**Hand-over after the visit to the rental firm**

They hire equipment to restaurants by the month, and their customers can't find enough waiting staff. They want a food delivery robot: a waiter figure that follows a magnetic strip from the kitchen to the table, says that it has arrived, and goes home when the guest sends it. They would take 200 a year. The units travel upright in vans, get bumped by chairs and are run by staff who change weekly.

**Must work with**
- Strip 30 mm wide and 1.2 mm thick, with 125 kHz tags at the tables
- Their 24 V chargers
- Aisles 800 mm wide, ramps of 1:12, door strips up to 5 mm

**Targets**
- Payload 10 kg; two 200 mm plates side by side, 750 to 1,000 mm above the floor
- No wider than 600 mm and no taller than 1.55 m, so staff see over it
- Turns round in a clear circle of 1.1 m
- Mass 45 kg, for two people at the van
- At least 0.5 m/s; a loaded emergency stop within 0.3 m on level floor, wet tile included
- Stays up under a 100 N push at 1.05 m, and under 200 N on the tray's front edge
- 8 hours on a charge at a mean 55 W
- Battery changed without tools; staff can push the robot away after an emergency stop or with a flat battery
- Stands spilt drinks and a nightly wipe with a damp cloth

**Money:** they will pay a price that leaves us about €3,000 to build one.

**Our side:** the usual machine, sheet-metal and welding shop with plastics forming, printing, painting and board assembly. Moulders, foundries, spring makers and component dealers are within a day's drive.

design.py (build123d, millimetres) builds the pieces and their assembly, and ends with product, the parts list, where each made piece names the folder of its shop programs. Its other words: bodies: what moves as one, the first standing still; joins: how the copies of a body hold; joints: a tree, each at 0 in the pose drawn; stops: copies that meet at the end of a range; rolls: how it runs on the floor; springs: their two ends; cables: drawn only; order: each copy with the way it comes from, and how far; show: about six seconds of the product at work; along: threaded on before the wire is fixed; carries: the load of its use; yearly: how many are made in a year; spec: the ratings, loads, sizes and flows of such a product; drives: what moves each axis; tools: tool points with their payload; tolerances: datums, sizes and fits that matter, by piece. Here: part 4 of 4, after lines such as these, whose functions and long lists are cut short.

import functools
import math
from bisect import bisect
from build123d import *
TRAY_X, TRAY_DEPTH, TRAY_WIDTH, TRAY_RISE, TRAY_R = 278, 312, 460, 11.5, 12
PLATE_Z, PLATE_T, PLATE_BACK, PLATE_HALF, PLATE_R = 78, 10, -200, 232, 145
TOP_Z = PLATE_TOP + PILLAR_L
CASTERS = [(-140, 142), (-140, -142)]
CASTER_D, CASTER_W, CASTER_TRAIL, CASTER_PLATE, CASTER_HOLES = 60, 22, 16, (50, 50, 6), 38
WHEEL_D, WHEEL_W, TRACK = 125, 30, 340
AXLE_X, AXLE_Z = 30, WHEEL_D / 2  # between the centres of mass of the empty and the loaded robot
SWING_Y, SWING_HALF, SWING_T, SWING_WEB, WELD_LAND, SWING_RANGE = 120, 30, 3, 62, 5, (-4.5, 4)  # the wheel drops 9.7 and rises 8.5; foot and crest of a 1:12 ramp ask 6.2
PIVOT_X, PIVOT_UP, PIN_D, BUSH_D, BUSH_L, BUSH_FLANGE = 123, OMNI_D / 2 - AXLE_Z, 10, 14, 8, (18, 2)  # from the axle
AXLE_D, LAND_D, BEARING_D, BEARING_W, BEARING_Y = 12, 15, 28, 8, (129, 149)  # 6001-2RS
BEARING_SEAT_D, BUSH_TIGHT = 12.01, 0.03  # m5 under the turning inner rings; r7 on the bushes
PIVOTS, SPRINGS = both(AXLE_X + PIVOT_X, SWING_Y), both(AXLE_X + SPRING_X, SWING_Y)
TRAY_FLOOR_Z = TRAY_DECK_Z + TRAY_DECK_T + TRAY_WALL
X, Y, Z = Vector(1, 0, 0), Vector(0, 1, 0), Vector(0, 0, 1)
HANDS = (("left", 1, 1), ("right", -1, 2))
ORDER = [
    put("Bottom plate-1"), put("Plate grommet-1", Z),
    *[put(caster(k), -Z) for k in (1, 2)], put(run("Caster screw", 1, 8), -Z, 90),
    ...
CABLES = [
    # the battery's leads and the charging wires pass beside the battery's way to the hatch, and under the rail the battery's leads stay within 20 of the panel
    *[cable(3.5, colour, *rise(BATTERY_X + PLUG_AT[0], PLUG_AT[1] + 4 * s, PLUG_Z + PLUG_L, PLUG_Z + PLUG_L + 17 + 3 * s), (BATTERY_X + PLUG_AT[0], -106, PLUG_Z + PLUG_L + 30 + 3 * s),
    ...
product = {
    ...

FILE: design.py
    "joints": [
        *[joint for hand, s, k in HANDS for joint in (
            {"name": f"{hand} suspension", "type": "hinge", "on": "chassis", "moves": f"{hand} swing arm", "at": (*PIVOTS[k - 1], AXLE_Z + PIVOT_UP), "axis": Y,
             "range": SWING_RANGE},
            {"name": f"{hand} wheel", "type": "hinge", "on": f"{hand} swing arm", "moves": f"{hand} wheel", "at": (AXLE_X, s * TRACK / 2, AXLE_Z), "axis": Y},
            {"name": f"{hand} omni wheel", "type": "hinge", "on": f"{hand} swing arm", "moves": f"{hand} omni wheel", "at": (*PIVOTS[k - 1], AXLE_Z + PIVOT_UP), "axis": Y})],
        *[joint for k, (x, y) in enumerate(CASTERS, 1) for joint in (
            {"name": f"caster swivel {k}", "type": "hinge", "on": "chassis", "moves": f"caster fork {k}", "at": (x, y, PLATE_Z - 6), "axis": Z},
            {"name": f"caster wheel {k}", "type": "hinge", "on": f"caster fork {k}", "moves": f"caster wheel {k}", "at": (x - CASTER_TRAIL, y, CASTER_D / 2), "axis": Y})],
    ],
    "stops": [{"joint": f"{hand} suspension", "at": angle, "between": [f"{hand.title()} swing arm-1", f"Buffer-{n}"]} for hand, s, k in HANDS for angle, n in zip(SWING_RANGE, (k + 2, k))],
    "springs": [{"copy": f"Spring-{k}", "from": [f"{hand} swing arm", (*SPRINGS[k - 1], AXLE_Z + SWING_WEB)], "to": ["chassis", (*SPRINGS[k - 1], TOP_Z)]} for hand, s, k in HANDS],
    # 0.127 N m x 30 at 70 % is 2.7 N m; the driver's limit of 3.6 A gives 4.4; 100 rpm is 0.65 m/s
    # each brake gives 0.06 N m x 30 = 1.8 N m at the wheel, and about 2.3 with the gears' friction; the tyres pass that on from a friction of 0.39, and the loaded robot stops in 0.18 m
    # they are ordered for 0.4 on wet tile; at 0.3 they would grip with only 59 N, and it would stop in 0.22 m. A ramp of 1:12 asks 50 N or 1.6 N m a wheel; ramps are driven at 0.3 m/s
    # creeping over a square door strip of 6 with 10 kg takes 120 N of the drives' 141; higher sills need a ramp
    "drives": [{"joint": f"{hand} wheel", "by": [f"Gearmotor-{k}", f"Gearmotor shaft-{k}"], "rated": 2.7, "peak": 4.4, "speed": 600, "brake": True} for hand, s, k in HANDS],
    "rolls": {"along": X, "wheels": [wheel for hand, s, k in HANDS for wheel in (
        [f"{hand} wheel", f"Drive wheel-{k}"], [f"{hand} omni wheel", f"Omni wheel-{k}"], [f"caster wheel {k}", f"Caster wheel-{k}"])]},
    "tools": [{"on": "Tray-1", "at": (TRAY_X, 0, TRAY_FLOOR_Z), "payload_kg": 10}],
    "carries": [{"on": ["Tray-1"], "newtons": 100}],
    "tolerances": {"Axle": {"features": [{"at": (BEARING_SEAT_D / 2, 0, y + BEARING_W / 2), "size": (-0.005, 0.006), "ra": 0.8} for y in BEARING_Y]},
                   "Bearing housing": {"features": [{"at": (BEARING_D / 2, 0, sum(BEARING_Y) / 2), "size": "H7", "ra": 1.6}]}},
    "cables": CABLES,
    "order": ORDER,
    "show": [{"light": True, "seconds": 0.5}, {"move": {"roll": 900}, "seconds": 2.5}, {"light": True, "seconds": 0.7},
             {"move": {"roll": 820, **{f"caster swivel {k}": 180 for k in (1, 2)}}, "seconds": 0.7}, {"move": {"roll": 0}, "seconds": 2}],
    "spec": {"grams": 45000, "size": [None, 504, 1400], "volts": 24, "watts": 55, "run_hours": 8},
}
